Hand-over after the visit to the packing-line builder

They build end-of-line cells for makers of nails, screws and fittings. Their customers' people still lift the cartons by hand, and the heavy ones injure backs. They want a column palletizing robot with four axes, and would take 60 a year. Cabinet, fence and conveyor are theirs.

**Work**
- Cartons weigh up to 100 kg and are 400 mm long, 250 to 340 mm wide and 200 to 300 mm high.
- Pallets are 144 mm high, and the finished stack stands up to 1.7 m above the floor.
- Cartons are set down anywhere from 0.9 to 2.0 m from the column's axis, over 300° around it.
- One carton every 15 seconds, two shifts a day, placed within ±5 mm.

**Place**
- The base must stand in a square of 1.1 m between two conveyors. While the robot works on one side, nothing but the supply cable may stick out of that square on the opposite side, because a walkway passes there.
- The hall is 4.2 m high under the lamps.
- Their forklift sets down 1.5 t at most. The floor is concrete and may be drilled.
- Indoors, 5 to 40 °C, with cardboard dust and some steel grit.

**Connections**
- 380 V three-phase with 7.2 kW for the motors, and air at 6 bar.
- The tool face must follow ISO 9409-1-100-6-M8, since some customers will fit tools of their own.

**Safety**
- If power or air fails, neither the arm nor the carton may drop. The same holds if any one part of the lifting drive breaks.

**Money**
- They will pay about 28,000 euro for the robot without its cabinet. Above that they go on buying used jointed-arm robots.

Their fitters have ordinary hand tools and a crane, and they want to do greasing and repairs themselves.

---

**What 100 kg at the end of an arm means**

1. **Load cases.** I allow 45 kg for the gripper, so 145 kg hangs at the wrist. At 2.3 m that is 145 × 9.81 × 2.3 = 3.3 kN m. The arms bring the tilt on the column to about 5 kN m. The lift raises about 323 kg: carton 100, gripper 45, forearm 44, upper arm and carriage 134 (estimates).

**Reaching out without sticking out behind**

2. **A folding arm.** A sliding arm that reaches 2.0 m and draws in to 0.9 m would stand 1.1 m behind the axis, in the walkway. Two links of 1,300 and 1,000 mm fold instead. They reach 2,300 mm, and 748 mm with the elbow bent 145°.
3. **Upright elbow and wrist axes.** Gravity then loads only bearings. A shoulder that lifted the arm would hold over 3.3 kN m all day; the elbow reducer is rated at 784 N m.
4. **Welded boxes of S235.** Castings would need patterns that 60 sets a year hardly repay at this price. The upper arm is a folded 4.76 mm channel, 250 × 184, with a 7.94 mm floor. At its root 4.1 kN m over 265 cm³ gives 15 MPa, so stiffness rules. The mast is a box 350 mm wide, whose 400 mm side walls run forward to shroud the rails.

**Turning the column**

5. **A toothed slewing ring.** Seventeen lines must rise through the middle, so I use an open ring with 93 outside teeth and put the motor beside the mast. A 25:1 gearbox and a 17-tooth pinion give 137:1. The drive limits the gearbox to 440 N m of its 650. Against an estimated 1,100 kg m², the rated 1,200 N m reaches 65°/s in about 1 s.
6. **Stops.** Full speed holds ½ × 1,100 × 1.13² = 700 J. A block buffer takes 750 J at 75 kN, 342 mm from the axis. The base therefore sees 26 kN m of twist, or 7 kN of shear on each of eight M16 anchors.

**Lifting 323 kg and holding it**

7. **A 40 × 40 ball screw.** A lifting belt costs less, but it wears, and its break would drop the arm. The screw's peak pull of 12 kN gives it less than 20 MPa of tension, so a break is unlikely, though nothing backs it up. At 500 mm/s the screw turns at 750 rpm, driven 2:1 by a 3 kW motor.
8. **A counterweight of about 145 kg.** The screw then holds 178 × 9.81 × 0.04 / 2π = 11 N m, or 20 without the weight. A second brake of 32 N m at the screw's foot holds either with the drive belt off. A weight for all 323 kg would be about 980 mm tall. With 1,950 mm of travel it would not fit between buffers and sheaves.
9. **A steady bearing.** With only the foot bearing, the free length is 2,776 mm and the limit 15.1 × 34.5 / 2,776² × 10⁷ = 676 rpm, which is too low. A 6006 bearing 265 mm higher holds the end against tilting. The length becomes 2,511 mm and the limit 21.9 × 34.5 / 2,511² × 10⁷ = 1,198 rpm. Bearing give lowers this, so it needs a test.
10. **Guides.** Two size 35 rails carry four blocks, 360 mm apart in height. The tilt puts about 6 kN on each block.

**Elbow and wrist**

11. **Elbow.** A 1.5 kW motor and a 129:1 cycloidal reducer give 740 N m. Sixteen M10 on a 110 mm circle hold 16 × 38 kN × 0.15 × 0.055 m = 5,000 N m by friction, against a peak of 1,900.
12. **Wrist.** A 0.4 kW motor drives a sealed 81:1 unit, rated for 784 N m of tilt and 1,568 at a stop.

**Holding a heavy carton**

13. **Clamp, not suction.** Suction hangs 100 kg on the glued flaps and lets go when air fails. An 80 mm cylinder pulls one jaw with 4,536 mm² × 0.6 MPa = 2,720 N. At a friction of 0.6 the two pads hold 3,260 N, 3.3 times the carton.
14. **Hooks as a help.** Three hooks swing 45 mm under the carton. Their cylinder gives way at about 270 N there, so they cannot carry a heavy carton alone. They ride on the moving jaw, so the bare fixed jaw can go down beside the stack. Closed-centre valves trap the air in both cylinders. A hose that burst between valve and jaw cylinder would still drop the carton, so a piloted check valve in the cylinder's rod-side port shuts the clamping air in. Its pilot line comes from the other port, which is empty while the jaw holds, and a bleed of its own serves for clearing jams.
15. **Aluminium 6061-T6.** It keeps weight off the wrist. With a low carton, the fixed jaw sees 2,720 N × 0.21 m / 11,500 mm³ = 50 MPa at its lower screws, before notch effects; the thinner moving jaw sees slightly more beside its upper slots. The squeeze repeats about a million times a year, so this needs a fatigue test.

**Lines that must bend**

16. Eight lines end in plugs and an air coupling behind the lowest hatch, so the fitters can change a cable without emptying the base. They run on in a duct clear of the counterweight. Six leave for a drag chain. Two of these end at the elbow motor, and four cross the elbow in a free loop of conduit. The two that go on to the gripper have a coil at the wrist, which allows one turn each way.

**How the pieces are made**

- Base, mast and arms: laser or plasma cut, folded or rolled, welded. Only the seats are milled or bored, after welding, from at least 3 mm of spare stock.
- Turntable: ring recess and gearbox dowel holes bored in one set-up, so tooth play needs no setting.
- Blocks and beams: sawn from stock bar, drilled and tapped.
- Pinion: 42CrMo4, hobbed and induction hardened. Housings, sheaves and spacers: turned C45.
- Bought: motors, reducers, slewing ring, screw, rails, bearings, belt, cylinders, valves, drag chain.

**Order of assembly and service**

1. Anchor the base; bolt on ring, turntable and mast.
2. Lower the slew drive into mesh; fit dog and cover.
3. Lower in the counterweight with its ropes, then the sheaves.
4. Fit rails, screw, the ropes' free ends, cap, lift motor with its belt, and carriage plate. Run the nut down to centre steady and foot blocks, shim them and tighten.
5. Add upper arm, elbow drive, forearm, wrist and neck.
6. Build the gripper on the bench; six screws hold it.
7. Fit drag chain, cables and hatches; test the brakes, set zeros.

Service: three hatches open the mast, outside nipples feed ring, teeth and lift guides, and a jack screw tensions the belt.

**Check against the brief**

- Cartons: met; jaws open from 220 to 380 mm, with 350 mm of height free.
- 100 kg: met in grip, 3.3 times over, and in lift drive, rated for 5.2 kN against 178 × 9.81 = 1,746 N; the jaws' fatigue test is open. The elbow bearings' rating for 1.6 kN m of tilt is to be confirmed, and the wrist has a reservation, below.
- 0.9 to 2.0 m and 300°: met; 748 to 2,300 mm, 330°.
- Pallet and stack: met; a carton's base comes down to 122 mm, and the hooks clear 1.92 m while swinging.
- 15 s: to be tested. About 3 m of lifting takes 6 s, and gripping and releasing about 2 s, which leaves 7 s for starts and stops. The life of screw, guides and reducers over two shifts a day is to be worked out.
- ±5 mm: to be tested. Tooth play of 0.25 mm becomes 2.5 mm at full reach, so each place is approached from one side.
- 1.1 m square and walkway: met; the floor plate is 840 mm square, and nothing that turns reaches more than about 0.46 m behind the axis.
- 4.2 m: met, 3.77 m.
- 1.5 t: to be checked; about 1.4 t by estimate, without the catch. Weigh the first one.
- 380 V, 6 bar: met; drives and grip are laid out for them. 7.2 kW: not shown; the motors' shafts alone are rated 2.3 + 3 + 1.5 + 0.4 = 7.2 kW. The draw with losses and peaks must be worked out, and the drives capped if it is over.
- Tool face: met; 125 mm across, with a 63 mm pilot, and six M8 and an 8 mm dowel hole on a 100 mm circle.
- No drop: met by layout for lost power, a lost air supply, a burst hose at the jaw cylinder and a broken drive belt or rope; brakes and valves to be tested, as is how long the trapped air grips despite leaks; if too briefly to fetch the carton down, the jaw's rod needs a spring-closed lock. Missed for the lifting screw and the parts that carry its pull, from nut bracket to top bearings and lock nut: if one of these breaks, the arm falls. The carriage must get a spring-closed catch that grips the rails when it drops faster than the lift ever drives it; its grip and stopping distance are to be worked out and tested. Neither this catch nor the ball nut's grease line, below, is in the model that follows yet, and it can't be released without them.
- Dust and temperature: to be tested; the ring is sealed and the guides are wiped.
- Own greasing and repairs: met for the slewing ring, its teeth, the elbow and the lift guides, which have nipples. Those of the guides stand on the outer ends of the four blocks, just past the carriage plate's edges; on the inner ends the plate would hide them. Not yet met for the jaw's two guide blocks: they have the same ports, but no nipples in the model yet; each needs one in its outer end. Missed for the ball nut: its flange stands 4.5 mm behind the plate and 7.5 mm ahead of the mast's front wall, where no grease gun reaches. It needs a line to a nipple on the carriage's front. Where the nut's port points, how the line passes the nut bracket and the steady block, and how it is joined with the plate in place are to be worked out. Repairs: not shown; taking out screw, bearings and reducers with hand tools and a crane is to be tried on the first robot.
- Price: not costed, and the catch adds to it; bought parts and workshop hours must be added up against the 28,000 euro. Welded stock, sawn bar and catalogue drives serve it.

**Also open before release**

- The elbow's peak torque may tilt the wrist unit with an estimated 800 N m, over its 784 for running. The controller must limit that acceleration with a full carton.
- The slew buffer has only 50 J to spare, with an estimated inertia and the motor already off. The inertia and the time the motor takes to switch off must be measured on the first robot, and the drive's top speed lowered if the buffer falls short.
- Beyond 145° of elbow the controller must turn the gripper's corners away from the mast.
- The fixed jaw needs a gap of 21 mm beside the carton. The buyer has yet to say whether the stacking patterns leave it.

design.py (build123d, millimetres) builds the pieces and their assembly, and ends with product, the parts list, where each made piece names the folder of its shop programs. Part 1 of 5:

FILE: design.py
"""Four-axis column palletizer: slewing mast, lifting carriage, folding arm, wrist and carton clamp."""
import math

from build123d import *


UP, DOWN, RIGHT, LEFT, FRONT, BACK = (0, 0, 1), (0, 0, -1), (1, 0, 0), (-1, 0, 0), (0, 1, 0), (0, -1, 0)
BOTH = (-1, 1)
MIDDLE = [(0, 0)]
CUT = Mode.SUBTRACT


def polar(radius, angle):
    return radius * math.cos(math.radians(angle)), radius * math.sin(math.radians(angle))


def circle_of(count, d, start=0.0):
    return [polar(d / 2, start + 360 * k / count) for k in range(count)]


def corners(dx, dy, x=0.0, y=0.0):
    return [(x + i * dx / 2, y + j * dy / 2) for i in BOTH for j in BOTH]


def pair(dx, dy, x=0.0, y=0.0):
    return [(x + i * dx / 2, y + i * dy / 2) for i in BOTH]


def row(count, pitch, first):
    return [(0, first + k * pitch) for k in range(count)]


def shifted(points, x, y):
    return [(u + x, v + y) for u, v in points]


# Stock: sheet, plate and bar as sold
T2, T3, T5, T6, T8, T10, T13, T16, T19, T25 = 1.9, 3.04, 4.76, 6.35, 7.94, 9.53, 12.7, 15.88, 19.05, 25.4
BAR32, BAR38, BAR44, BAR51, BAR64, BAR76, BAR83, BAR102, BAR127 = 31.75, 38.1, 44.45, 50.8, 63.5, 76.2, 82.55, 101.6, 127
FACING = 3  # the least that is milled off a seat after welding
FACED28, FACED25, FACED22 = 28, 25, 22  # plates as milled

# Fits and threads (ISO 273 clearance holes, ISO 4762 and ISO 7380 heads, ISO 272 spanner sizes)
LEAD_IN = 0.8
PILOT_PLAY = 0.04
DOWEL_TIGHT, DOWEL_EASY = -0.03, 0.02
DOWEL_SEATED, DIAMOND_LAND, DIAMOND_PLAY = 21, 2.5, 0.05  # one pin of each pair is a diamond, which takes up 0.14 of error in their pitch
RACE_TIGHT = -0.01  # K7, for an outer ring that turns; a shoulder and a circlip hold it
FIT_UP = 0.5  # the gap beside a plate that is welded in between two others
PITCH = {3: 0.5, 4: 0.7, 5: 0.8, 6: 1, 8: 1.25, 10: 1.5, 12: 1.75, 16: 2}
CLEAR = {3: 3.4, 4: 4.5, 5: 5.5, 6: 6.6, 8: 9, 10: 11, 12: 13.5, 16: 17.5, 20: 22}
CAP_HEAD = {3: (5.5, 2.5), 4: (7, 3), 5: (8.5, 4), 6: (10, 5), 8: (13, 6), 10: (16, 8), 12: (18, 10), 16: (24, 14)}
BUTTON_HEAD = {4: (7.6, 2.2, 2.5), 5: (9.5, 2.75, 3), 6: (10.5, 3.3, 4), 8: (14, 4.4, 5)}
SPANNER = {12: 18, 16: 24, 20: 30}

BASE_TURN = -10
UPPER_ARM, FOREARM = 1300, 1000
ARM_Z = 2245
ELBOW_POSE, WRIST_POSE = -50, 41
SLEW_RANGE, ELBOW_RANGE, WRIST_RANGE = 165, 150, 360  # each way
LIFT_DOWN, LIFT_UP = 1250, 600  # the working stroke
LIFT_TRIP, LIFT_OVERRUN = 5, 50  # past it to the limit switches and to the buffers; the brakes stop full speed in 42
SLEW_TRIP, SLEW_OVERRUN, ELBOW_OVERRUN = 0.5, 1, 1  # degrees past the range

# Servo motors: square, pilot, pilot depth, bolt circle, bolt, flange, body, encoder cap, shaft, shaft length, length to its shoulder, socket thread
SLEW_SERVO = dict(square=130, pilot=110, spigot=5, circle=145, bolt=8, flange=12, body=250, cap=100, shaft=22, reach=57, seat=50, socket=23)
LIFT_SERVO = dict(square=180, pilot=114.3, spigot=4, circle=200, bolt=12, flange=20, body=220, cap=60, shaft=35, reach=75, seat=37, socket=23)
ELBOW_SERVO = {**SLEW_SERVO, "body": 190, "cap": 60}
WRIST_SERVO = dict(square=60, pilot=50, spigot=3, circle=70, bolt=5, flange=8, body=122, cap=30, shaft=14, reach=30, seat=25, socket=12)
KEYS = {14: (5, 5, 3), 22: (6, 6, 3.5), 25: (8, 7, 4), 35: (10, 8, 5), 40: (12, 8, 5)}  # DIN 6885: width, height, depth in the shaft

# Base
FLOOR, FLOOR_CORNER, FLOOR_HOLE = 840, 25, 380
ANCHOR_HOLE = 18
ANCHORS = corners(480, 770) + corners(770, 480)
EARTH_POINT = [(185, -398)]
DRUM_D, DRUM_TOP = 760, 270
CORE_D, CORE_HOLE, CORE_GROMMET = 430, 70, 11.5
DECK_TOP, DECK_D, DECK_HOLE = 180, 744, 300
SEAT_D, SEAT_HOLE, SEAT_CLAMPS = 490, 350, circle_of(8, 470)  # the holes in its rim hold it on the mill
RIB_OUTLINE = [(0, 0), (180, 0), (180, 40), (88, 90), (82, 153), (42, 205), (0, 205)]
INLET_Z, INLET_HOLE = 112, 60
BOSS_D, BOSS_HEAD, BOSS_SPIGOT, BOSS_BORE = 75, 16, 14, 48
CONDUIT_D, CONDUIT_BORE, UNION_THREAD, UNION_END = 52, 46, (10, 24), 60
INLET_BOLTS, INLET_FLANGE = circle_of(4, 62, 45), 4
BUFFER_D, BUFFER_H, BUFFER_STUD = 40, 50, 18

# Slewing ring 011.25.355 (JB/T 2300) and slew drive
RING_Z, RING_PLAY = DECK_TOP + FACED25, 0.1  # each ring is centred in a recess
RING_D, RING_TRACK, RING_BORE, RING_H, RING_STEP, RING_BALL, RING_SINK = 448, 355, 262, 60, 10, 25, 17
INNER_RING_D = RING_TRACK - 2
OUTER_BOLTS, INNER_BOLTS = circle_of(20, 412, 9), circle_of(20, 298, 9)
MODULE, RING_TEETH, PINION_TEETH, BACKLASH, SLEW_GEARBOX = 5, 93, 17, 0.25, 25
PINION_X = -MODULE * (RING_TEETH + PINION_TEETH) / 2
PINION_FACE, PINION_LENGTH, PINION_HUB, PINION_BORE = 54, 87, 66, 40
GEARBOX_D, GEARBOX_H, GEARBOX_PILOT, GEARBOX_COLLAR, GEARBOX_SHAFT = 155, 140, 120, 15, 82
GEARBOX_JOURNAL, CARRIER_D, CARRIER_ZS = 55, 116, (40, 76)
GEARBOX_BOLTS = circle_of(4, 140, 45)
GEARBOX_PLATE, GEARBOX_PLATE_BOLTS, GEARBOX_DOWELS, GEARBOX_WINDOW = (160, 204), corners(100, 164), pair(0, 174), 124
PINION_KEY, PULLEY_KEY, BRAKE_KEY = 70, 28, 22
END_WASHER_D = 48

# Turntable and its cover
DISC_Z = RING_Z + RING_H + RING_STEP
DISC_TOP = DISC_Z - FACING + FACED28
DISC_D, CABLE_BORE, DISC_CLAMPS = 740, 200, corners(340, 600) + pair(0, 600)  # the last hold it on the mill
KEY_HOLE, KEY_HOLE_AT = 25, [(math.hypot(*OUTER_BOLTS[0]), 0)]  # a key reaches each bolt of the outer ring through it
COVER_D, SKIRT_H, STANDOFF_H, COVER_GAP, COVER_ROOM = 800, 120, 70, 2, 4
COVER_SCREWS = [polar(352, side * 90 + turn) for side in BOTH for turn in (-50, -12, 12, 50)]
SWITCH_BARREL, LONG_BARREL, SWITCH_END, SWITCH_GAP = 42, 70, 4, 4
NIPPLES, NOZZLE_AT, NOZZLE_TOP = [(x, 420) for x in (-60, 20, 60)], [(245, 0)], 22  # grease points for the ring's track and teeth

# Slew stop: the dog lifts out of a notch in the turntable with its buffers and limit switches
DOG_PLATE, DOG_PLATE_X, DOG_BOLTS, DOG_NOTCH = (142, 250), 305, corners(60, 210, 292), 164
DOG_X, DOG_LENGTH, BLOCK_X, BLOCK_Z = 314, 115, 342, 39
BLOCK_BUFFER, BLOCK_BACK, BLOCK_SCREWS = (40, 80, 50), 6, pair(0, 46)
STOP_RADIUS, STOP_ANGLE, STOP_REACH = 327, 180 - SLEW_RANGE - SLEW_OVERRUN, BAR38 / 2 + BLOCK_BUFFER[2]
SLEW_LIMITS = pair(0, 2 * round(STOP_REACH + BLOCK_X * math.radians(SLEW_OVERRUN - SLEW_TRIP)), BLOCK_X)
HOME_SWITCH = [polar(STOP_RADIUS + BAR44 / 2, 28)]

# Mast
MAST_W, MAST_D, MAST_TOP = 350, 400, 3350
MAST_Z = DISC_TOP + FACED22
CLEAT_PROUD = 2  # the cap lies on the milled cleats, clear of the walls
MAST_H = MAST_TOP - CLEAT_PROUD - MAST_Z
MAST_INSIDE = MAST_W - 2 * T8
FOOT, FOOT_NOTCH = (460, 500), (80, 212)
FOOT_BOLTS = corners(410, 270) + corners(410, 450) + corners(160, 450)
FOOT_DOWELS = pair(0, 460)
HATCH_W, HATCH_H, TOP_HATCH_H, HATCH_LAP = 280, 480, 250, 20
HATCH_ZS, TOP_HATCH_Z = (730, 2080), 3200
HATCH_SCREWS = corners(HATCH_W - HATCH_LAP, HATCH_H - 2 * HATCH_LAP) + pair(HATCH_W - HATCH_LAP, 0)
TOP_HATCH_SCREWS = corners(HATCH_W - HATCH_LAP, TOP_HATCH_H - 2 * HATCH_LAP)
GROMMET_HOLE, SMALL_GROMMET_HOLE, SWITCH_LEAD_HOLE = 66, 38, 28
LIFT_OUTLET, CAP_GROMMET_HOLE, MAST_EARTH_POINT = (125, -130), 50, [(-125, -162)]
SLEW_OUTLET, HOME_OUTLET = (80, 400), (0, 350)
CAP_LIP, CAP_NOSE = 12, 76
CLEAT_LENGTH, CLEAT_BOLTS, CLEAT_DOWEL = 320, (-140, -70, 0, 140), 70
STAPLE_W, STAPLE_H, STAPLE_R = 68, 32, 10  # on the centre line of the rod
STAPLE_PLUG, STAPLE_HOLE = 4.5, 6.4  # its ends stand in holes
DUCT_W, DUCT_H, DUCT_LENGTH, DUCT_Y, DUCT_Z = 80, 44, 1900, -146, 1220
ARM_OUTLET = (DUCT_Y, 2215)  # y and z in the right wall, under the duct
LOOM_GUARD_Y, LOOM_GUARD_Z, LOOM_GUARD_H = -121, 640, 575
PANEL, PANEL_Z, PANEL_HOLES = (320, 62), 955, [(36 * k - 138, 0) for k in range(8)]  # behind the lowest hatch
WALL_STAPLES = [(-45, z) for z in (780, 1400, 2000, 2600)]

# Lift guides: size 35 rails and blocks
CARRIAGE_Y, GUIDE_H, PAD_H = 205, 55, 32
RAIL_Y = CARRIAGE_Y - GUIDE_H
WALL_Y = RAIL_Y - PAD_H
RAIL_X, RAIL_Z, PAD_Z, PAD_LENGTH = 115, 600, 480, 2760
LIFT_RAIL = dict(w=34, h=29, length=2520, holes=row(32, 80, 20), bolt=8, sink=12, high=GUIDE_H, block=(70, 138), under=7.5, bolts=corners(50, 72))
SHOULDER_W, RIB_W, RIB_H = (BAR51 - LIFT_RAIL["w"]) / 2, 12, 3  # the reference edges of the rails and of the left blocks
CARRIAGE_W, CARRIAGE_ABOVE, CARRIAGE_BELOW = 370, 190, 310
BLOCK_EDGE = RAIL_X + LIFT_RAIL["block"][0] / 2
BLOCK_PLACES = [(side * RAIL_X, z) for side in BOTH for z in (-240, 120)]
BLOCK_BOLTS = [point for place in BLOCK_PLACES for point in shifted(LIFT_RAIL["bolts"], *place)]
LIFT_ENDS = (-LIFT_DOWN - LIFT_OVERRUN, LIFT_UP + LIFT_OVERRUN)
BUFFER_ZS = (ARM_Z - CARRIAGE_BELOW + LIFT_ENDS[0] - BUFFER_H, ARM_Z + CARRIAGE_ABOVE + LIFT_ENDS[1] + BUFFER_H)
ANGLE_BOLTS, ANGLE_BUFFER = (40, 80), GUIDE_H + FACED25 / 2

# Ball screw 40 x 40 (DIN 69051) and its bearings
SCREW_Y, SCREW_D, SCREW_LEAD = 163, 40, 40
NUT_D, NUT_LENGTH, NUT_FLANGE, NUT_FLATS, NUT_FLANGE_H, NUT_Z = 70, 88, 100, 75, 14, -30
NUT_BOLTS = [polar(42.5, side + turn) for side in (0, 180) for turn in (-45, -15, 15, 45)]
BRACKET_W, BRACKET_BOLTS, BRACKET_DOWELS = 150, corners(120, 30, 0, BAR64 / 2), pair(84, 0, 0, BAR64 / 2)
FOOT_BLOCK_Z, FOOT_BLOCK_W, FOOT_BLOCK_BOLTS = 555, 150, pair(80, 0)
BRAKE_D, BRAKE_H, BRAKE_BORE, BRAKE_BOLTS, BRAKE_WINDOW = 150, 58, 52, circle_of(3, 132, 30), (132, 64)
BRAKE_SEAT, BRAKE_HUB, BRAKE_DISC = 22, (44, 30), (115, 8, 16)
BEARING_6205, BEARING_7206, SEAL_SCREW, SEAL_ELBOW = (25, 52, 15), (30, 62, 16), (40, 52, 7), (40, 62, 8)
CAP_TOP = MAST_TOP + T16
HOUSING_D, HOUSING_PILOT, HOUSING_FLANGE, HOUSING_BELOW, COVER_SPIGOT, COVER_H = 125, 80, 20, 28, 2.5, 8
BEARING_SHIM = (50, 61.8, 0.5)  # DIN 988
HOUSING_BOLTS = circle_of(6, 104)
THRUST_Z = CAP_TOP + HOUSING_FLANGE - COVER_SPIGOT - BEARING_SHIM[2] - 2 * BEARING_7206[2]
SPACER_H, LOCKNUT_H = 14, 12
STEADY_Z, STEADY_SINK, BEARING_6006 = 820, 12.5, (30, 55, 13)  # the steady stands under the nut's lowest place, behind the carriage
JOURNAL_Z, STEADY_JOURNAL_Z = (z + 20 for z in (FOOT_BLOCK_Z, STEADY_Z))
SHIM_FACE = WALL_Y + T2 - SCREW_Y

# Lift belt, HTD 8M
BELT_PITCH, BELT_W, BELT_BACK, SMALL_TEETH, LARGE_TEETH, PITCH_LINE = 8, 30, 2.6, 28, 56, 0.7
PULLEY_Z, PULLEY_H, PULLEY_SEAT = 3411, 38, 25
LIFT_MOTOR, LIFT_MOTOR_Z = (90, 36), 3487
STOOL_OUTLINE = [(-135, -130), (95, -130), (95, 135), (5, 135), (-40, 50), (-135, 25)]
STOOL_SLOTS, STOOL_TRAVEL, STOOL_SHORT_LEG, STOOL_RETURN = [(-113, -110), (70, -110), (-113, -5), (60, 113)], 10, 12, 18
STOOL_WASHER = (13, 24, 2.5)  # ISO 7089, 300 HV, across each slot
STOOL_WALL_H = LIFT_MOTOR_Z - T16 - CAP_TOP - T13
ALONG_BELT = math.degrees(math.atan2(SCREW_Y - LIFT_MOTOR[1], -LIFT_MOTOR[0]))
JACK_AT, JACK_NOSE, JACK_GAP, JACK_Z, JACK_SCREW = (-147, -55), (55, 40), 12, 8, 35
GUARD_HALF, GUARD_BACK, GUARD_SIDE, GUARD_FRONT, GUARD_H, GUARD_FOOT = 88, -95, -28, 84, 103, 26
GUARD_LIP, GUARD_HEM = 10, 15
GUARD_SCREWS = pair(0, 50, -103, 5)

# Counterweight and ropes
ROPE_X, ROPE_D, SHEAVE_PITCH_D, SHEAVE_D, SHEAVE_W, SHEAVE_Z = 52, 8, 200, 212, 26, 3205
AXLE_HEIGHT, AXLE_D, AXLE_BLOCK_X, AXLE_BLOCK_H, AXLE_BLOCK_BOLTS = 41, BAR32, 80, 80, pair(0, 56)
SHEAVE_Y = WALL_Y - T10 - AXLE_HEIGHT
ROPE_Y, WEIGHT_Y = SHEAVE_Y + SHEAVE_PITCH_D / 2, SHEAVE_Y - SHEAVE_PITCH_D / 2
SHEAVE_SLOT = (30, 204)  # it passes the rim by half a rope, and so keeps a slack one in its groove
STUD_THREAD, STUD_LENGTH, STUD_SWAGE, STUD_SEATED, STUD_BELOW = 80, 160, 64, 20, 70
CUSHION, ROPE_WASHER, ROPE_NUT_H = (32, 32), (13, 37, 3), 10.8
AXLE_SHOULDER = ROPE_X - BEARING_6205[2] / 2
AXLE_SPACER = AXLE_BLOCK_X - T19 / 2 - ROPE_X - BEARING_6205[2] / 2
SLAB, SLAB_NOTCH, SLABS, WEIGHT_Z, TIE_ROD, TIE_RODS = (280, 160), (27, 18), 8, 1320, 480, pair(170, 0)
ROPES = pair(2 * ROPE_X, 0)
REST_Y, REST_Z, REST_BUFFER = 58, 550, [(-26, 0)]
WEIGHT_TOP = WEIGHT_Z + SLABS * BAR51 + 2 * T13
GUIDE_Z, GUIDE_LENGTH = 600, 2500
SHOE_X, SHOE, SHOE_T, SHOE_PLAY, SHOE_BOLTS, KEEPER_W = 120, (58, 70), 12, 1, pair(0, 44), 28

# Drag chain 25 x 57
LINK_PITCH, LINK_W, LINK_H, LINK_CHEEK, LINK_BAR, LINK_PIN, LINK_PLAY = 46, 75, 36, 4.4, (5, 20), 10, 0.2
FIXED_LINKS, BEND_LINKS, MOVING_LINKS, LINK_SWING = 17, 8, 19, (-1, 36)
CHAIN_X, CHAIN_Y, CHAIN_Z = 272, -32, 1360
CHAIN_R = LINK_PITCH / 2 / math.sin(math.pi / 2 / BEND_LINKS)
CHAIN_END_BOLTS = pair(36, 0)
CHAIN_BRACKET_H, CHAIN_BRACKET_LEG, CHAIN_BRACKET_BOLTS = 50, 85, pair(32, 0, 55, 0)
CHAIN_ARM_BOLTS = pair(0, 28)
FIXED_END = (CHAIN_Y - CHAIN_R - LINK_H / 2, CHAIN_Z + (FIXED_LINKS - 0.5) * LINK_PITCH)
MOVING_END = (CHAIN_Y + CHAIN_R + LINK_H / 2, CHAIN_Z + (MOVING_LINKS - 0.5) * LINK_PITCH)

# Upper arm, measured from the elbow axis
UPPER_W, UPPER_H, UPPER_TIP = 250, 184, 118
UPPER_Z = ARM_Z - UPPER_H / 2
ROOT_FLANGE, ROOT_WINDOW, ROOT_DOWELS = (330, 270), (170, 110), pair(296, 0)
ROOT_BOLTS = corners(240, 230) + corners(80, 230)
UPPER_ROOT = CARRIAGE_Y + FACED25 + FACED22 - UPPER_ARM
UPPER_INSIDE = UPPER_W - 2 * T5
MOTOR_HOLE, COLLAR, COLLAR_SCREWS = 194, 216, pair(0, 180, 90, 0)
ELBOW_GALLOWS = dict(at=-245, w=60, h=196, arm=385, foot=60, bolts=pair(36, 0, 0, -46))
GALLOWS_PAD = (72, 66)
GALLOWS_SLOT = (44, 80, 80)  # width, length and middle
UPPER_STAPLES, VENT = (-870, -650, -430), 40
LOOP_D, HOLDER_Z, HOLDER_BOLTS, GALLOWS_HOLDER = 28, 17, pair(46, 0), ELBOW_GALLOWS["arm"] - 10  # the conduit across the elbow
ELBOW_DOG_Y, ELBOW_DOG_H, ELBOW_STOP_RADIUS, ELBOW_BUFFER_Z = 180, 42, 166, 24
ELBOW_STOP_ANGLE, ELBOW_STOP_REACH = 180 - ELBOW_RANGE - ELBOW_OVERRUN, BAR38 / 2 + BUFFER_H

# Elbow reducer, size 80N
RV_FLANGE, RV_PILOT, RV_OUTPUT, RV_SPIGOT, RV_RATIO = 189, 160, 130, 50, 129
RV_ABOVE, RV_BELOW, RV_FLANGE_H, RV_ORING_Z = 21, 53, 20, 10
RV_BOLTS, RV_OUTPUT_BOLTS, ADAPTER_BOLTS = circle_of(16, 175, 11.25), circle_of(16, 110, 11.25), circle_of(4, 176)
ELBOW_SPOT, HUB_SPOT = 192, 164
ADAPTER_D, ADAPTER_FLANGE, ADAPTER_H, ADAPTER_SPIGOT, ADAPTER_ORING_Z = 190, 12, 43, 9, -4.5
ORING_GROOVE, ORING_GROOVE_W = 155.2, 4  # squeezes a cord of 3 by a fifth
GREASE_PORTS = circle_of(2, ELBOW_SERVO["circle"])  # one fills the reducer while the other is out

# Forearm, measured from the elbow axis and its own underside
FORE_W, FORE_ROOT_H, FORE_TIP_H, FORE_TAIL, FORE_TIP, HUB_PROUD = 150, 132, 88, 95, 73, 3
FORE_Z = UPPER_Z - RV_BELOW - HUB_PROUD - FORE_ROOT_H
FORE_INSIDE = FORE_W - 2 * T5
HUB_Z = FORE_ROOT_H + HUB_PROUD + FACING - T25
TAPER_START, TAPER_END = 215, 840
TAPER = math.degrees(math.atan2(FORE_TIP_H - FORE_ROOT_H, TAPER_END - TAPER_START))
ACCESS_HOLE, ACCESS_COVER, ACCESS_SCREWS = 135, (144, 170), corners(112, 146)
WRIST_GALLOWS = dict(at=-95, w=36, h=197, arm=105, foot=60, bolts=pair(16, 0, 0, -46))
FORE_HOLDER, FORE_STAPLE = -180, 193  # from the middle of the sloping top

# Wrist: cycloidal unit size 25N, neck, tool flange ISO 9409-1-100-6-M8
# With 100 kg, slew and elbow together at full speed tilt it with 620 N m, and the elbow's peak torque with 800
UNIT_D, UNIT_BODY, UNIT_FLANGE, UNIT_H, UNIT_OUTPUT, UNIT_SPIGOT, UNIT_RATIO = 133, 113, 30, 68, 94, 24, 81
UNIT_BOLTS, UNIT_OUTPUT_BOLTS = circle_of(16, 123, 11.25), circle_of(8, 46, 22.5)
SPOOL_H, SPOOL_FLANGE, NECK_H = 23, 15, 73
TOOL_D, TOOL_H = 125, 18
TOOL_PILOT, TOOL_PILOT_H, TOOL_BORE, TOOL_BOLTS, TOOL_DOWEL = 63, 8, 60, circle_of(6, 100), [polar(50, 90)]
WRIST_TOP, WRIST_SPOT = FORE_TIP_H + HUB_PROUD, UNIT_D + 1
UNIT_Z = WRIST_TOP - FACED22 + FACING
TOOL_Z = UNIT_Z - UNIT_H - SPOOL_H - NECK_H - TOOL_H

# Gripper, measured from the middle of the tool flange, with y toward the moving jaw
TOP_PLATE, BEAM_X, BEAM_LENGTH, POST_H, POST_D, BEAM_CAP = (270, 136), 115, 660, 40, 25, T5
POSTS, RING_SEAT, CARTON_SENSOR = corners(2 * BEAM_X, 100), 60, [(78, 0)]
BEAM_TOP = -T16 - POST_H
BEAM_Z = BEAM_TOP - BAR51
JAW_W, JAW_T, JAW_Y, JAW_BOTTOM, JAW_STROKE = 310, T13, 195, -453, 160
FIXED_JAW_T, FIXED_ANGLE_T, SLIDING_ANGLE_T = T16, T19, T16  # the fixed side is the longer, and also takes the carton's inertia
PAD, PAD_EDGE = (300, 234, 5), 4  # full squeeze is 0.1 MPa on a carton 180 high
JAW_WINDOWS, JAW_WINDOW = [(x, z) for x in (-95, 0, 95) for z in (65, 141)], (60, 56, 6)
JAW_SLOTS, JAW_SLOT = corners(156, 68, 0, 143), (70, 36, 16)
JAW_BOLTS = [(x, z) for x in (-135, -55, 55, 135) for z in (-25, -50)]
ANGLE_Y, FIXED_ANGLE_Y = JAW_Y + JAW_T, JAW_Y + FIXED_JAW_T
FIXED_ANGLE_BOLTS = corners(2 * BEAM_X, 46, 0, 62)
JAW_RAIL = dict(w=28, h=26, length=300, holes=row(4, 80, 30), bolt=8, sink=12, high=45, block=(60, 120.4), under=6, bolts=corners(40, 60))
JAW_RAIL_Y, JAW_BLOCK_Y = 29, 59
SLIDE_Z = BEAM_Z - JAW_RAIL["high"]
JAW_BLOCK_BOLTS = [point for side in BOTH for point in shifted(JAW_RAIL["bolts"], side * BEAM_X, JAW_BLOCK_Y)]

# Hooks, with y toward the fixed jaw. They ride on the moving jaw, so that the bare fixed jaw goes down beside the stack
HOOK_Y, HOOK_Z, HOOK_PITCH, HOOK_DROP, HOOK_REACH, HOOK_W, HOOK_EYE = -238, -375, 100, 122, 93, 18, 36
HOOK_SHAFT, HOOK_JOURNAL, HOOK_SHOULDER, BUSH_D, BUSH_FLANGE, HOOK_END_PLAY = 19.05, 16, 122, 20, 2, 0.2
HOOK_BLOCK_H, HOOK_BLOCK_BOLTS = 56, pair(0, 40)
HOOK_BLOCK_X = HOOK_SHOULDER + HOOK_END_PLAY + BUSH_FLANGE + T19 / 2
HOOK_STROKE, HOOK_SWING, HOOK_BORE, HOOK_ROD, PIN_D, CLEVIS_H, CLEVIS_BOLTS = 50, 85, 32, 12, 10, 22, pair(48, 0)
LEVER = HOOK_STROKE / 2 / math.sin(math.radians(HOOK_SWING / 2))
LEVER_PIN = polar(LEVER, 180 + HOOK_SWING / 2)
PIVOT_Y, PIVOT_Z = HOOK_Y + LEVER_PIN[0], -112
HOOK_CYLINDER_LENGTH = PIVOT_Z - HOOK_Z - LEVER_PIN[1]
BARREL_END, BARREL_HEAD, BARREL_HOLE, FORK_W = 180, 28, 44, 24.2
HOOK_PORTS, HOOK_REEDS = (-68, 22 - BARREL_END), [BARREL_HEAD + 10 - BARREL_END + stroke for stroke in (0, HOOK_STROKE)]

# Jaw cylinder, ISO 15552. Only its rod passes under the tool flange, whose screws are reached from below
CYLINDER_Z, CYLINDER_SQUARE, CYLINDER_BORE, CYLINDER_BOSS, CYLINDER_ROD = -58, 95, 80, 45, 25
CYLINDER_END, CYLINDER_NOSE, PISTON_H, ROD_OUT, ROD_THREAD, ROD_NUT_H = 47, 33, 34, 46, 40, 10
COUPLING_D, COUPLING_START, COUPLING_H, COUPLING_STUD, ROD_WASHER = 45, 15, 80, 50, (21, 60, 4)
ROD_SEAT_Y = -PIVOT_Y - CLEVIS_H - BAR32
CYLINDER_Y = ROD_SEAT_Y - COUPLING_H - COUPLING_START - ROD_OUT - JAW_STROKE
CYLINDER_LENGTH = 2 * CYLINDER_END + PISTON_H + JAW_STROKE
CYLINDER_BOLTS, CYLINDER_SINK, CROSS_BOLTS = corners(72, 72), 9, pair(0, 24)
PORT_INSET, PORT_X, PORT_LEG = 20, CYLINDER_SQUARE / 2 + 14, 24
PILOT_DROP, PILOT_LEG = 17, 14  # the check valve's pilot line runs below the hoses, from port to port
CARTON_GRIP, REED = 100, (7, 24, 5)  # the stroke at which the jaw meets the carton; the second reed switch is set there
JAW_REEDS = [-CYLINDER_END - PISTON_H / 2 - stroke for stroke in (0, CARTON_GRIP)]
CROSS_W = 2 * BEAM_X - BAR38
ROD_BRACKET_H, ROD_BRACKET_BOLTS = 120, pair(50, 0, 0, 22)

# Valve shelf on the right beam, measured from its own flange
SHELF_W, SHELF_BACK, SHELF_FRONT, SHELF_H, SHELF_Z, SHELF_GAP = 142, -110, 250, 52, BEAM_Z + 2, 10
SHELF_BOLTS, SHELF_BOLT_Z = (-95, 20, 200), 34
BOX_AT, BOX, BOX_WALL, BOX_LID, BOARD_Z = (75, -10), (110, 90, 40), 3, 4, 9
BOX_FLANGE, BOX_BOLTS, LID_SCREWS, GLAND_XS, GLAND_Z = 118, corners(92, 104), corners(98, 78), (-28, 0, 28), 24
BOARD, BOARD_SCREWS = (76, 60, 1.6), corners(66, 50)
VALVES_AT, MANIFOLD, MANIFOLD_BOLTS, VALVE_PITCH = (75, 140), (60, 80, 24), pair(0, 68), 26
REGULATOR_AT, REGULATOR_BOLTS = (75, 220), pair(56, 0)


# ---------------------------------------------------------------- features

def facing(way, x=0.0, y=0.0, z=0.0):
    """A frame whose z looks that way; on upright faces its y is up."""
    across = {UP: RIGHT, DOWN: RIGHT, BACK: RIGHT, FRONT: LEFT, RIGHT: FRONT, LEFT: BACK}[way]
    return Plane((x, y, z), across, way).location


def block(w, d, z0, z1, at=MIDDLE, face=Location(), mode=Mode.ADD):
    with Locations(*[face * Pos(x, y, (z0 + z1) / 2) for x, y in at]):
        Box(w, d, abs(z1 - z0), mode=mode)


def boss(d, z0, z1, at=MIDDLE, face=Location(), mode=Mode.ADD):
    with Locations(*[face * Pos(x, y, (z0 + z1) / 2) for x, y in at]):
        Cylinder(d / 2, abs(z1 - z0), mode=mode)


def hexagon(flats, z0, z1, mode=Mode.ADD):
    with BuildSketch(Plane.XY.offset(z0)) as outline:
        RegularPolygon(flats / 2, 6, major_radius=False)
    extrude(outline.sketch, z1 - z0, mode=mode)


def drilled(d, at=MIDDLE, face=Location()):
    with Locations(*[face * Pos(x, y) for x, y in at]):
        Hole(d / 2)


def tapped(size, at, face, depth):
    """Blind threads below a face, with the tap drill three pitches deeper."""
    boss(size, 0, -depth, at, face, CUT)
    boss(round(size - PITCH[size] + 0.01, 1), 0, -depth - 3 * PITCH[size], at, face, CUT)


def counterbored(size, at, face, depth):
    drilled(CLEAR[size], at, face)
    boss(CAP_HEAD[size][0] + 2, 0, -depth, at, face, CUT)


def turned(*profile, at=(0, 0), mode=Mode.ADD):
    """Revolves corners (diameter, z) or (diameter, z, chamfer) about an upright axis."""
    points = [Vector(corner[0] / 2, corner[1]) for corner in profile]
    outline = []
    for k, corner in enumerate(profile):
        near = (points[k - 1], points[(k + 1) % len(points)])
        outline += [points[k] + (p - points[k]).normalized() * corner[2] for p in near] if len(corner) > 2 else [points[k]]
    with BuildSketch(Plane(facing(BACK, *at))) as section:
        Polygon(*outline, align=None)
    revolve(section.sketch, Axis((*at, 0), UP), mode=mode)


def bored(d, top, at=(0, 0), both=False, bottom=0):
    """A pilot bore through a plate, with a lead-in on top or on both sides."""
    mouth = d + 2 * LEAD_IN
    below = [(mouth, bottom), (d, bottom + LEAD_IN)] if both else [(d, bottom)]
    turned((0, bottom), *below, (d, top - LEAD_IN), (mouth, top), (0, top), at=at, mode=CUT)


def spot_faced(d, face, depth=FACING, pilot=False):
    """A round seat sunk into a face; a rim that centres something has a lead-in."""
    boss(d, 0, -depth, face=face, mode=CUT)
    if pilot:
        with Locations(face * Pos(0, 0, -LEAD_IN / 2)):
            Cone(d / 2, d / 2 + LEAD_IN, LEAD_IN, mode=CUT)


def wedge(radius, depth, height, angle, reach):
    """A mitred stop that begins at that radius; each face lies reach short of a dog's centre line when this is angle away."""
    half = lambda x: (radius + x) * math.tan(math.radians(angle)) - reach / math.cos(math.radians(angle))
    with BuildSketch() as outline:
        Polygon((0, -half(0)), (depth, -half(depth)), (depth, half(depth)), (0, half(0)), align=None)
    extrude(outline.sketch, height)


def folded(plane, thickness, *points):
    """The section of a folded sheet along its middle line; the inside radius is one and a half thicknesses."""
    with BuildSketch(plane) as section:
        with BuildLine():
            FilletPolyline(*points, radius=2 * thickness)
        trace(line_width=thickness)
    return section.sketch


def gear_outline(teeth, thinning):
    """Involute teeth, 20 degrees, with one tooth on +x."""
    pitch = MODULE * teeth / 2
    base, tip, root = pitch * math.cos(math.radians(20)), pitch + MODULE, pitch - 1.25 * MODULE
    involute = lambda r: math.tan(math.acos(base / r)) - math.acos(base / r)
    half = lambda r: math.degrees((math.pi * MODULE / 2 - thinning) / 2 / pitch + involute(pitch) - involute(r))
    start = max(base, root)
    radii = [start + (tip - start) * (k / 5) ** 2 for k in range(6)]
    with BuildSketch() as outline:
        with BuildLine():
            for k in range(teeth):
                a, step = 360 * k / teeth, 360 / teeth
                for side in BOTH:
                    Spline(*[polar(r, a + side * half(r)) for r in radii])
                    if root < base:
                        Line(polar(root, a + side * half(base)), polar(base, a + side * half(base)))
                ThreePointArc(polar(tip, a - half(tip)), polar(tip, a), polar(tip, a + half(tip)))
                ThreePointArc(polar(root, a + half(start)), polar(root, a + step / 2), polar(root, a + step - half(start)))
        make_face()
        fillet([v for v in outline.vertices() if math.hypot(v.X, v.Y) < root + 0.01], 0.47 * MODULE)
    return outline.sketch


def key_shape(shaft, length, z, mode=Mode.ADD):
    """A DIN 6885 key on the +x side of a shaft, or its seat."""
    width, height, depth = KEYS[shaft]
    with BuildSketch(Plane(facing(RIGHT, shaft / 2 - depth, 0, z))) as outline:
        SlotOverall(length, width, rotation=90)
    extrude(outline.sketch, height, mode=mode)


def keyway_reach(shaft):
    return shaft / 2 + KEYS[shaft][1] - KEYS[shaft][2] + 0.3


def keyway(shaft, z0, z1):
    block(keyway_reach(shaft), KEYS[shaft][0], z0, z1, [(keyway_reach(shaft) / 2, 0)], mode=CUT)


def staple_feet(places):
    return [point for y in places for point in pair(STAPLE_W, 0, 0, y)]


def motor_bolts(servo):
    return circle_of(4, servo["circle"], 45)


# ---------------------------------------------------------------- base

def make_floor_plate():
    with BuildPart() as p:
        with BuildSketch():
            RectangleRounded(FLOOR, FLOOR, FLOOR_CORNER)
            Circle(FLOOR_HOLE / 2, mode=CUT)
        extrude(amount=T25)
        drilled(ANCHOR_HOLE, ANCHORS)
        drilled(8, EARTH_POINT)
    return p.part


def rolled_wall(d, height, hole):
    """A rolled shell with the cable inlet; the hole is cut flat and so opens outward."""
    with BuildPart() as p:
        boss(d, 0, height)
        drilled(d - 2 * T8)
        for radius in (d / 2 - 2 * T8, d / 2 + 1):
            with BuildSketch(Plane(facing(BACK, 0, -radius, INLET_Z - T25))):
                Ellipse(radius * math.tan(hole / (d - T8)), hole / 2)
        loft(mode=CUT)
    return p.part


def make_drum():
    return rolled_wall(DRUM_D, DRUM_TOP - T25, INLET_HOLE)


def make_core():
    return rolled_wall(CORE_D, DECK_TOP - T13 - T25, CORE_HOLE)


def make_deck():
    with BuildPart() as p:
        boss(DECK_D, 0, T13)
        drilled(DECK_HOLE)
    return p.part


def make_ring_seat():
    with BuildPart() as p:
        boss(SEAT_D, 0, BAR32)
        drilled(SEAT_HOLE)
        spot_faced(RING_D + RING_PLAY, facing(UP, z=BAR32), BAR32 - FACED25, pilot=True)
        drilled(CLEAR[6], SEAT_CLAMPS)
        drilled(16, OUTER_BOLTS)
    return p.part


def make_rib():
    with BuildPart() as p:
        with BuildSketch():
            Polygon(*RIB_OUTLINE, align=None)
        extrude(amount=T13)
    return p.part


def make_slew_stop():
    with BuildPart() as p:
        wedge(STOP_RADIUS, BAR44, BAR83, STOP_ANGLE, STOP_REACH)
    return p.part


def make_connector_boss():
    spigot = INLET_HOLE - 1
    with BuildPart() as p:
        turned((BOSS_BORE, -BOSS_SPIGOT), (spigot, -BOSS_SPIGOT, LEAD_IN), (spigot, 0), (BOSS_D, 0), (BOSS_D, BOSS_HEAD, LEAD_IN), (BOSS_BORE, BOSS_HEAD, LEAD_IN))
        tapped(4, INLET_BOLTS, facing(UP, z=BOSS_HEAD), 9.5)
    return p.part


# ---------------------------------------------------------------- turntable

def make_turntable():
    with BuildPart() as p:
        with BuildSketch():
            Circle(DISC_D / 2)
            with Locations((PINION_X, 0)):
                RectangleRounded(GEARBOX_WINDOW, GEARBOX_WINDOW, 12, mode=CUT)
            with Locations((DOG_PLATE_X + DOG_PLATE[0] / 2, 0)):
                RectangleRounded(2 * DOG_PLATE[0], DOG_NOTCH, 15, mode=CUT)
        extrude(amount=FACED28)
        drilled(CABLE_BORE)
        spot_faced(INNER_RING_D + RING_PLAY, facing(DOWN), pilot=True)
        drilled(CLEAR[16], INNER_BOLTS)
        drilled(KEY_HOLE, KEY_HOLE_AT)
        drilled(16, FOOT_BOLTS + DOG_BOLTS)
        drilled(12 + DOWEL_TIGHT, FOOT_DOWELS)
        drilled(10, shifted(GEARBOX_PLATE_BOLTS, PINION_X, 0))
        drilled(10 + DOWEL_TIGHT, shifted(GEARBOX_DOWELS, PINION_X, 0))
        drilled(12, HOME_SWITCH)
        drilled(6, COVER_SCREWS)
        drilled(CLEAR[6], DISC_CLAMPS)
    return p.part


def make_slew_dog():
    with BuildPart() as p:
        block(BAR102, BAR38, 0, DOG_LENGTH)
        drilled(8, BLOCK_SCREWS, facing(BACK, BLOCK_X - DOG_X, 0, BLOCK_Z))
    return p.part


def make_dog_plate():
    from_axis = Pos(-DOG_PLATE_X, 0)
    with BuildPart() as p:
        with BuildSketch():
            RectangleRounded(*DOG_PLATE, 15)
        extrude(amount=T25)
        drilled(CLEAR[16], DOG_BOLTS, from_axis)
        drilled(12, SLEW_LIMITS, from_axis)
        drilled(10, NOZZLE_AT, from_axis)
    return p.part


def make_gearbox_plate():
    with BuildPart() as p:
        with BuildSketch():
            RectangleRounded(*GEARBOX_PLATE, 15)
        extrude(amount=T16)
        bored(GEARBOX_PILOT, T16)
        drilled(CLEAR[10], GEARBOX_BOLTS + GEARBOX_PLATE_BOLTS)
        drilled(10 + DOWEL_EASY, GEARBOX_DOWELS)  # with the ring's recess they hold the centre distance to 0.1, and the backlash to 0.07
    return p.part


def make_pinion():
    with BuildPart() as p:
        extrude(gear_outline(PINION_TEETH, BACKLASH / 2), PINION_FACE)
        turned((0, PINION_FACE), (PINION_HUB, PINION_FACE), (PINION_HUB, PINION_LENGTH, LEAD_IN), (0, PINION_LENGTH))
        bored(PINION_BORE, PINION_LENGTH)
        keyway(PINION_BORE, 0, PINION_LENGTH)
    return p.part


def make_end_washer():
    with BuildPart() as p:
        boss(END_WASHER_D, 0, T6)
        drilled(CLEAR[10])
    return p.part


def cover_half(side):
    with BuildPart() as p:
        with BuildSketch():
            Circle(COVER_D / 2)
            with Locations((side * (COVER_D + COVER_GAP) / 2, 0)):
                Rectangle(COVER_D, COVER_D, mode=Mode.INTERSECT)
            RectangleRounded(MAST_W + 2 * COVER_ROOM, MAST_D + 2 * COVER_ROOM, COVER_ROOM, mode=CUT)
            if side < 0:
                opening = GEARBOX_D + 2 * COVER_ROOM
                SlotOverall(opening - 2 * PINION_X, opening, mode=CUT)
        extrude(amount=T2)
        drilled(CLEAR[6], [(x, y) for x, y in COVER_SCREWS if x * side > 0])
    return p.part


def make_left_cover():
    return cover_half(-1)


def make_right_cover():
    return cover_half(1)


def make_skirt():
    with BuildPart() as p:
        with BuildSketch():
            Circle(COVER_D / 2)
            Circle(COVER_D / 2 - T2, mode=CUT)
            with Locations(((COVER_D + COVER_GAP) / 2, 0)):
                Rectangle(COVER_D, COVER_D, mode=Mode.INTERSECT)
        extrude(amount=SKIRT_H)
    return p.part


# ---------------------------------------------------------------- mast

def make_mast_foot():
    with BuildPart() as p:
        with BuildSketch():
            RectangleRounded(*FOOT, 20)
            with Locations((-FOOT[0] / 2, 0)):
                RectangleRounded(*FOOT_NOTCH, 15, mode=CUT)
        extrude(amount=FACED22)
        drilled(CABLE_BORE)
        drilled(KEY_HOLE, KEY_HOLE_AT)
        drilled(CAP_HEAD[16][0] + 1, INNER_BOLTS)  # room for the heads of the ring bolts
        drilled(CLEAR[16], FOOT_BOLTS)
        drilled(12 + DOWEL_EASY, FOOT_DOWELS)
        drilled(8, MAST_EARTH_POINT)
    return p.part


def side_wall(*outlets):
    with BuildPart() as p:
        block(MAST_D, MAST_H, 0, T8, [(0, MAST_H / 2)])
        for d, (y, z) in outlets:
            drilled(d, [(y, z - MAST_Z)])
    return p.part


def make_left_wall():
    return side_wall((SMALL_GROMMET_HOLE, SLEW_OUTLET))


def make_right_wall():
    return side_wall((GROMMET_HOLE, ARM_OUTLET), (SWITCH_LEAD_HOLE, HOME_OUTLET), *[(6, point) for point in shifted(CHAIN_BRACKET_BOLTS, *FIXED_END)])


def make_back_wall():
    hatches = [(z, HATCH_H, HATCH_SCREWS) for z in HATCH_ZS] + [(TOP_HATCH_Z, TOP_HATCH_H, TOP_HATCH_SCREWS)]
    with BuildPart() as p:
        with BuildSketch():
            Rectangle(MAST_INSIDE, MAST_H, align=(Align.CENTER, Align.MIN))
            for z, height, _ in hatches:
                with Locations((0, z - MAST_Z)):
                    RectangleRounded(HATCH_W - 2 * HATCH_LAP, height - 2 * HATCH_LAP, 40, mode=CUT)
        extrude(amount=T8)
        for z, _, screws in hatches:
            drilled(5, shifted(screws, 0, z - MAST_Z))
    return p.part


LIMIT_SWITCHES = [(-60, ARM_Z + NUT_Z - LIFT_DOWN - LIFT_TRIP), (-60, ARM_Z + NUT_Z + BAR64 + LIFT_UP + LIFT_TRIP)]  # they sense the nut bracket


def make_front_wall():
    with BuildPart() as p:
        with BuildSketch():
            Rectangle(MAST_INSIDE, MAST_H, align=(Align.CENTER, Align.MIN))
            with Locations(*shifted(ROPES, 0, SHEAVE_Z - MAST_Z)):
                RectangleRounded(*SHEAVE_SLOT, 5, mode=CUT)
            with Locations((0, FOOT_BLOCK_Z - BRAKE_H / 2 - MAST_Z)):
                RectangleRounded(*BRAKE_WINDOW, 6, mode=CUT)
        extrude(amount=T10)
        for side in BOTH:
            drilled(CLEAR[10], shifted(AXLE_BLOCK_BOLTS, side * AXLE_BLOCK_X, SHEAVE_Z - MAST_Z))
        drilled(CLEAR[10], shifted(FOOT_BLOCK_BOLTS, 0, FOOT_BLOCK_Z + BAR38 / 2 - MAST_Z))
        drilled(10, shifted(FOOT_BLOCK_BOLTS, 0, STEADY_Z + BAR38 / 2 - MAST_Z))
        drilled(12, shifted(LIMIT_SWITCHES, 0, -MAST_Z))
        drilled(10, shifted(NIPPLES, 0, -MAST_Z))
        for x, z in WALL_STAPLES:
            drilled(STAPLE_HOLE, pair(STAPLE_W, 0, x, z - MAST_Z))
    return p.part


def make_rail_pad():
    top = facing(UP, z=PAD_H)
    with BuildPart() as p:
        block(BAR51, PAD_LENGTH, 0, PAD_H, [(0, PAD_LENGTH / 2)])
        block(SHOULDER_W, LIFT_RAIL["length"], PAD_H, BAR38, [((SHOULDER_W - BAR51) / 2, PAD_LENGTH / 2)])
        tapped(8, shifted(LIFT_RAIL["holes"], 0, RAIL_Z - PAD_Z), top, 16)
        tapped(10, [(0, z + way * bolt - PAD_Z) for way, z in zip(BOTH, BUFFER_ZS) for bolt in ANGLE_BOLTS], top, 20)
    return p.part


def make_weight_guide():
    with BuildPart() as p:
        block(T19, T19, 0, GUIDE_LENGTH)
    return p.part


def make_weight_rest():
    """Carries a buffer under the counterweight, above the loom."""
    with BuildPart() as p:
        block(BAR102, BAR51, 0, BAR38)
        drilled(10, REST_BUFFER)
    return p.part


def make_loom_guard():
    """Parts the plugs and their cables from the counterweight."""
    with BuildPart() as p:
        block(MAST_INSIDE, LOOM_GUARD_H, 0, T3, [(0, LOOM_GUARD_H / 2)])
    return p.part


def make_plug_panel():
    with BuildPart() as p:
        block(*PANEL, 0, T6)
        drilled(16, PANEL_HOLES)
    return p.part


def make_cleat():
    with BuildPart() as p:
        block(CLEAT_LENGTH, T25, 0, FACED28)
        drilled(10, [(x, 0) for x in CLEAT_BOLTS])
        drilled(10 + DOWEL_TIGHT, [(CLEAT_DOWEL, 0)])
    return p.part


def make_cable_duct():
    """Keeps the cables in the mast clear of the counterweight."""
    with BuildPart() as p:
        extrude(folded(Plane.XZ, T3, (-DUCT_W / 2, 0), (-DUCT_W / 2, DUCT_H - T3 / 2), (DUCT_W / 2, DUCT_H - T3 / 2), (DUCT_W / 2, 0)), DUCT_LENGTH, dir=FRONT)
    return p.part


def make_cable_staple():
    with BuildPart() as p:
        with BuildLine(Plane.XZ):
            FilletPolyline((-STAPLE_W / 2, -STAPLE_PLUG), (-STAPLE_W / 2, STAPLE_H), (STAPLE_W / 2, STAPLE_H), (STAPLE_W / 2, -STAPLE_PLUG), radius=STAPLE_R)
        with BuildSketch(Plane.XY.offset(-STAPLE_PLUG)):
            with Locations((-STAPLE_W / 2, 0)):
                Circle(T6 / 2)
        sweep()
    return p.part


CLEAT_YS = (-MAST_D / 2 + T8 + T25 / 2, WALL_Y - T10 - T25 / 2)
CAP_BOLTS, SUNK_CAP_BOLTS = ([(x, y) for x in CLEAT_BOLTS] for y in CLEAT_YS)
CAP_DOWELS, CAP_SINK = [(CLEAT_DOWEL, y) for y in CLEAT_YS], 10.5


def make_mast_cap():
    with BuildPart() as p:
        with BuildSketch():
            RectangleRounded(MAST_W + 2 * CAP_LIP, MAST_D + 2 * CAP_LIP, 4)
            with Locations((0, SCREW_Y)):
                Circle(CAP_NOSE)
        extrude(amount=T16)
        bored(HOUSING_PILOT, T16, (0, SCREW_Y))
        drilled(8, shifted(HOUSING_BOLTS, 0, SCREW_Y))
        drilled(6, shifted(GUARD_SCREWS, 0, SCREW_Y))
        drilled(12, shifted(STOOL_SLOTS, *LIFT_MOTOR))
        drilled(CLEAR[10], CAP_BOLTS)
        drilled(10 + DOWEL_EASY, CAP_DOWELS)
        drilled(CAP_GROMMET_HOLE, [LIFT_OUTLET])
        counterbored(10, SUNK_CAP_BOLTS, facing(UP, z=T16), CAP_SINK)
    return p.part


def hatch(width, height, screws, size=5):
    with BuildPart() as p:
        with BuildSketch():
            RectangleRounded(width, height, 5)
        extrude(amount=T2)
        drilled(CLEAR[size], screws)
    return p.part


def make_hatch():
    return hatch(HATCH_W, HATCH_H, HATCH_SCREWS)


def make_top_hatch():
    return hatch(HATCH_W, TOP_HATCH_H, TOP_HATCH_SCREWS)


def angle_section(w, h, wall, length):
    """A stock angle along x, with its legs on +y and -z."""
    block(length, w, 0, -wall, [(0, w / 2)])
    block(length, wall, 0, -h, [(0, wall / 2)])


def make_buffer_angle():
    with BuildPart() as p:
        angle_section(BAR102, BAR102, T19, BAR51)
        drilled(10, [(0, ANGLE_BUFFER)])
        drilled(CLEAR[10], [(0, -z) for z in ANGLE_BOLTS], facing(BACK))
    return p.part


def chain_angle(root_x, leg, bolts, inset):
    """An angle with one leg on the face x = 0, and one that carries an end of the drag chain."""
    out = CHAIN_X - root_x
    with BuildPart() as p:
        extrude(folded(Plane.XY, T6, (T6 / 2, leg), (T6 / 2, inset), (out + LINK_W / 2, inset)), CHAIN_BRACKET_H / 2, both=True)
        drilled(CLEAR[6], bolts, facing(RIGHT))
        drilled(6, CHAIN_END_BOLTS, facing(BACK, out))
    return p.part


def make_chain_bracket():
    return chain_angle(MAST_W / 2, CHAIN_BRACKET_LEG, CHAIN_BRACKET_BOLTS, -T6 / 2)

def make_chain_arm():
    leg = CARRIAGE_Y + FACED25 - MOVING_END[0]
    return chain_angle(CARRIAGE_W / 2, leg, shifted(CHAIN_ARM_BOLTS, leg - FACED25 / 2, 0), T6 / 2)


# ---------------------------------------------------------------- lift drive

def make_bearing_housing():
    seat, floor, seal = BEARING_7206[1], THRUST_Z - CAP_TOP, SEAL_SCREW[1]
    with BuildPart() as p:
        turned((HOUSING_PILOT - PILOT_PLAY, -HOUSING_BELOW, LEAD_IN), (HOUSING_PILOT - PILOT_PLAY, 0), (HOUSING_D, 0), (HOUSING_D, HOUSING_FLANGE, LEAD_IN),
               (seat, HOUSING_FLANGE, LEAD_IN), (seat, floor), (seal, floor, LEAD_IN), (seal, floor - 10), (SCREW_D + 4, floor - 10), (SCREW_D + 4, -HOUSING_BELOW))
        drilled(CLEAR[8], HOUSING_BOLTS)
    return p.part


def make_bearing_cover():
    spigot, relief, bore = BEARING_7206[1] - 0.2, BEARING_7206[1] - 9, SCREW_D + 1
    with BuildPart() as p:
        turned((spigot, -COVER_SPIGOT, LEAD_IN), (spigot, 0), (HOUSING_D, 0), (HOUSING_D, COVER_H, LEAD_IN), (bore, COVER_H), (bore, 0), (relief, 0), (relief, -COVER_SPIGOT))
        drilled(CLEAR[8], HOUSING_BOLTS)
    return p.part


def sleeve(bore, outside, length):
    with BuildPart() as p:
        turned((bore, 0, 0.4), (outside, 0, 0.4), (outside, length, 0.4), (bore, length, 0.4))
    return p.part


def make_bearing_spacer():
    return sleeve(BEARING_7206[0] + 0.2, SCREW_D, SPACER_H)


def make_foot_block():
    """Carries the floating bearing and the screw's brake. It is tightened last, with the nut run down to centre it."""
    with BuildPart() as p:
        block(FOOT_BLOCK_W, BAR127, 0, BAR38, [(0, SHIM_FACE + BAR127 / 2)])
        bored(BEARING_6205[1], BAR38)
        tapped(10, FOOT_BLOCK_BOLTS, facing(BACK, 0, SHIM_FACE, BAR38 / 2), 18)
        tapped(6, BRAKE_BOLTS, facing(DOWN), 15)
    return p.part


def make_steady_block():
    """Its bearing and the foot's hold the screw's lower end against tilting, and both float as the screw warms.
    It is shimmed and centred by the nut like the foot block, and tightened through the carriage's window."""
    with BuildPart() as p:
        block(FOOT_BLOCK_W, BAR76, 0, BAR38, [(0, SHIM_FACE + BAR76 / 2)])
        bored(BEARING_6006[1], BAR38)
        counterbored(10, FOOT_BLOCK_BOLTS, facing(FRONT, 0, SHIM_FACE + BAR76, BAR38 / 2), STEADY_SINK)
    return p.part


def make_foot_shim():
    """Its thickness is picked at fitting, to bring the screw parallel to the rails."""
    with BuildPart() as p:
        block(FOOT_BLOCK_W, BAR38, 0, T2)
        drilled(CLEAR[10], FOOT_BLOCK_BOLTS)
    return p.part


def make_stool_base():
    with BuildPart() as p:
        with BuildSketch() as outline:
            Polygon(*STOOL_OUTLINE, align=None)
            fillet(outline.vertices(), 10)
            with Locations(Pos(*JACK_AT) * Rot(0, 0, ALONG_BELT)):
                Rectangle(*JACK_NOSE, align=(Align.MAX, Align.CENTER))  # the jack screw bears here
            with Locations(*STOOL_SLOTS):
                SlotCenterToCenter(STOOL_TRAVEL, CLEAR[12], rotation=ALONG_BELT, mode=CUT)  # to tension the belt
        extrude(amount=T13)
        drilled(pulley_d(SMALL_TEETH) + 10)
    return p.part


def make_jack_block():
    with BuildPart() as p:
        block(T13, T25, 0, T19)
        drilled(8, face=facing(RIGHT, z=JACK_Z))
    return p.part


def make_stool_wall():
    half = (LIFT_SERVO["square"] - T6) / 2
    with BuildPart() as p:
        extrude(folded(Plane.XY, T6, (-half, STOOL_SHORT_LEG), (-half, -half), (half, -half), (half, half), (STOOL_RETURN, half)), STOOL_WALL_H, dir=UP)
    return p.part


def make_stool_top():
    with BuildPart() as p:
        with BuildSketch():
            RectangleRounded(LIFT_SERVO["square"], LIFT_SERVO["square"], 3)
        extrude(amount=T16)
        bored(LIFT_SERVO["pilot"], T16)
        drilled(12, motor_bolts(LIFT_SERVO))
    return p.part


def make_belt_guard():
    top = GUARD_H - T2 / 2
    with BuildPart() as p:
        extrude(folded(Plane(facing(BACK, 0, GUARD_BACK)), T2, (-GUARD_HALF - GUARD_FOOT, T2 / 2), (-GUARD_HALF, T2 / 2), (-GUARD_HALF, top), (GUARD_HALF, top)),
                GUARD_FRONT - GUARD_BACK, dir=FRONT)
        for face, edge, width, way in ((facing(RIGHT, GUARD_HALF), GUARD_FRONT, 2 * GUARD_HALF - GUARD_LIP, LEFT),
                                       (facing(LEFT, GUARD_LIP - GUARD_HALF), -GUARD_BACK, GUARD_HALF - 2 * GUARD_LIP, RIGHT),
                                       (facing(BACK, 0, GUARD_SIDE), GUARD_HALF, GUARD_FRONT - GUARD_SIDE, FRONT)):
            extrude(folded(Plane(face), T2, (edge - GUARD_LIP, top), (edge + GUARD_LIP, top), (edge + GUARD_LIP, GUARD_HEM)), width, dir=way)
        block(2 * GUARD_HALF, GUARD_SIDE - GUARD_BACK, 0, GUARD_H, [(GUARD_HALF - GUARD_LIP, (GUARD_SIDE + GUARD_BACK) / 2)], mode=CUT)  # round the motor's stool
        drilled(CLEAR[6], GUARD_SCREWS)
    return p.part
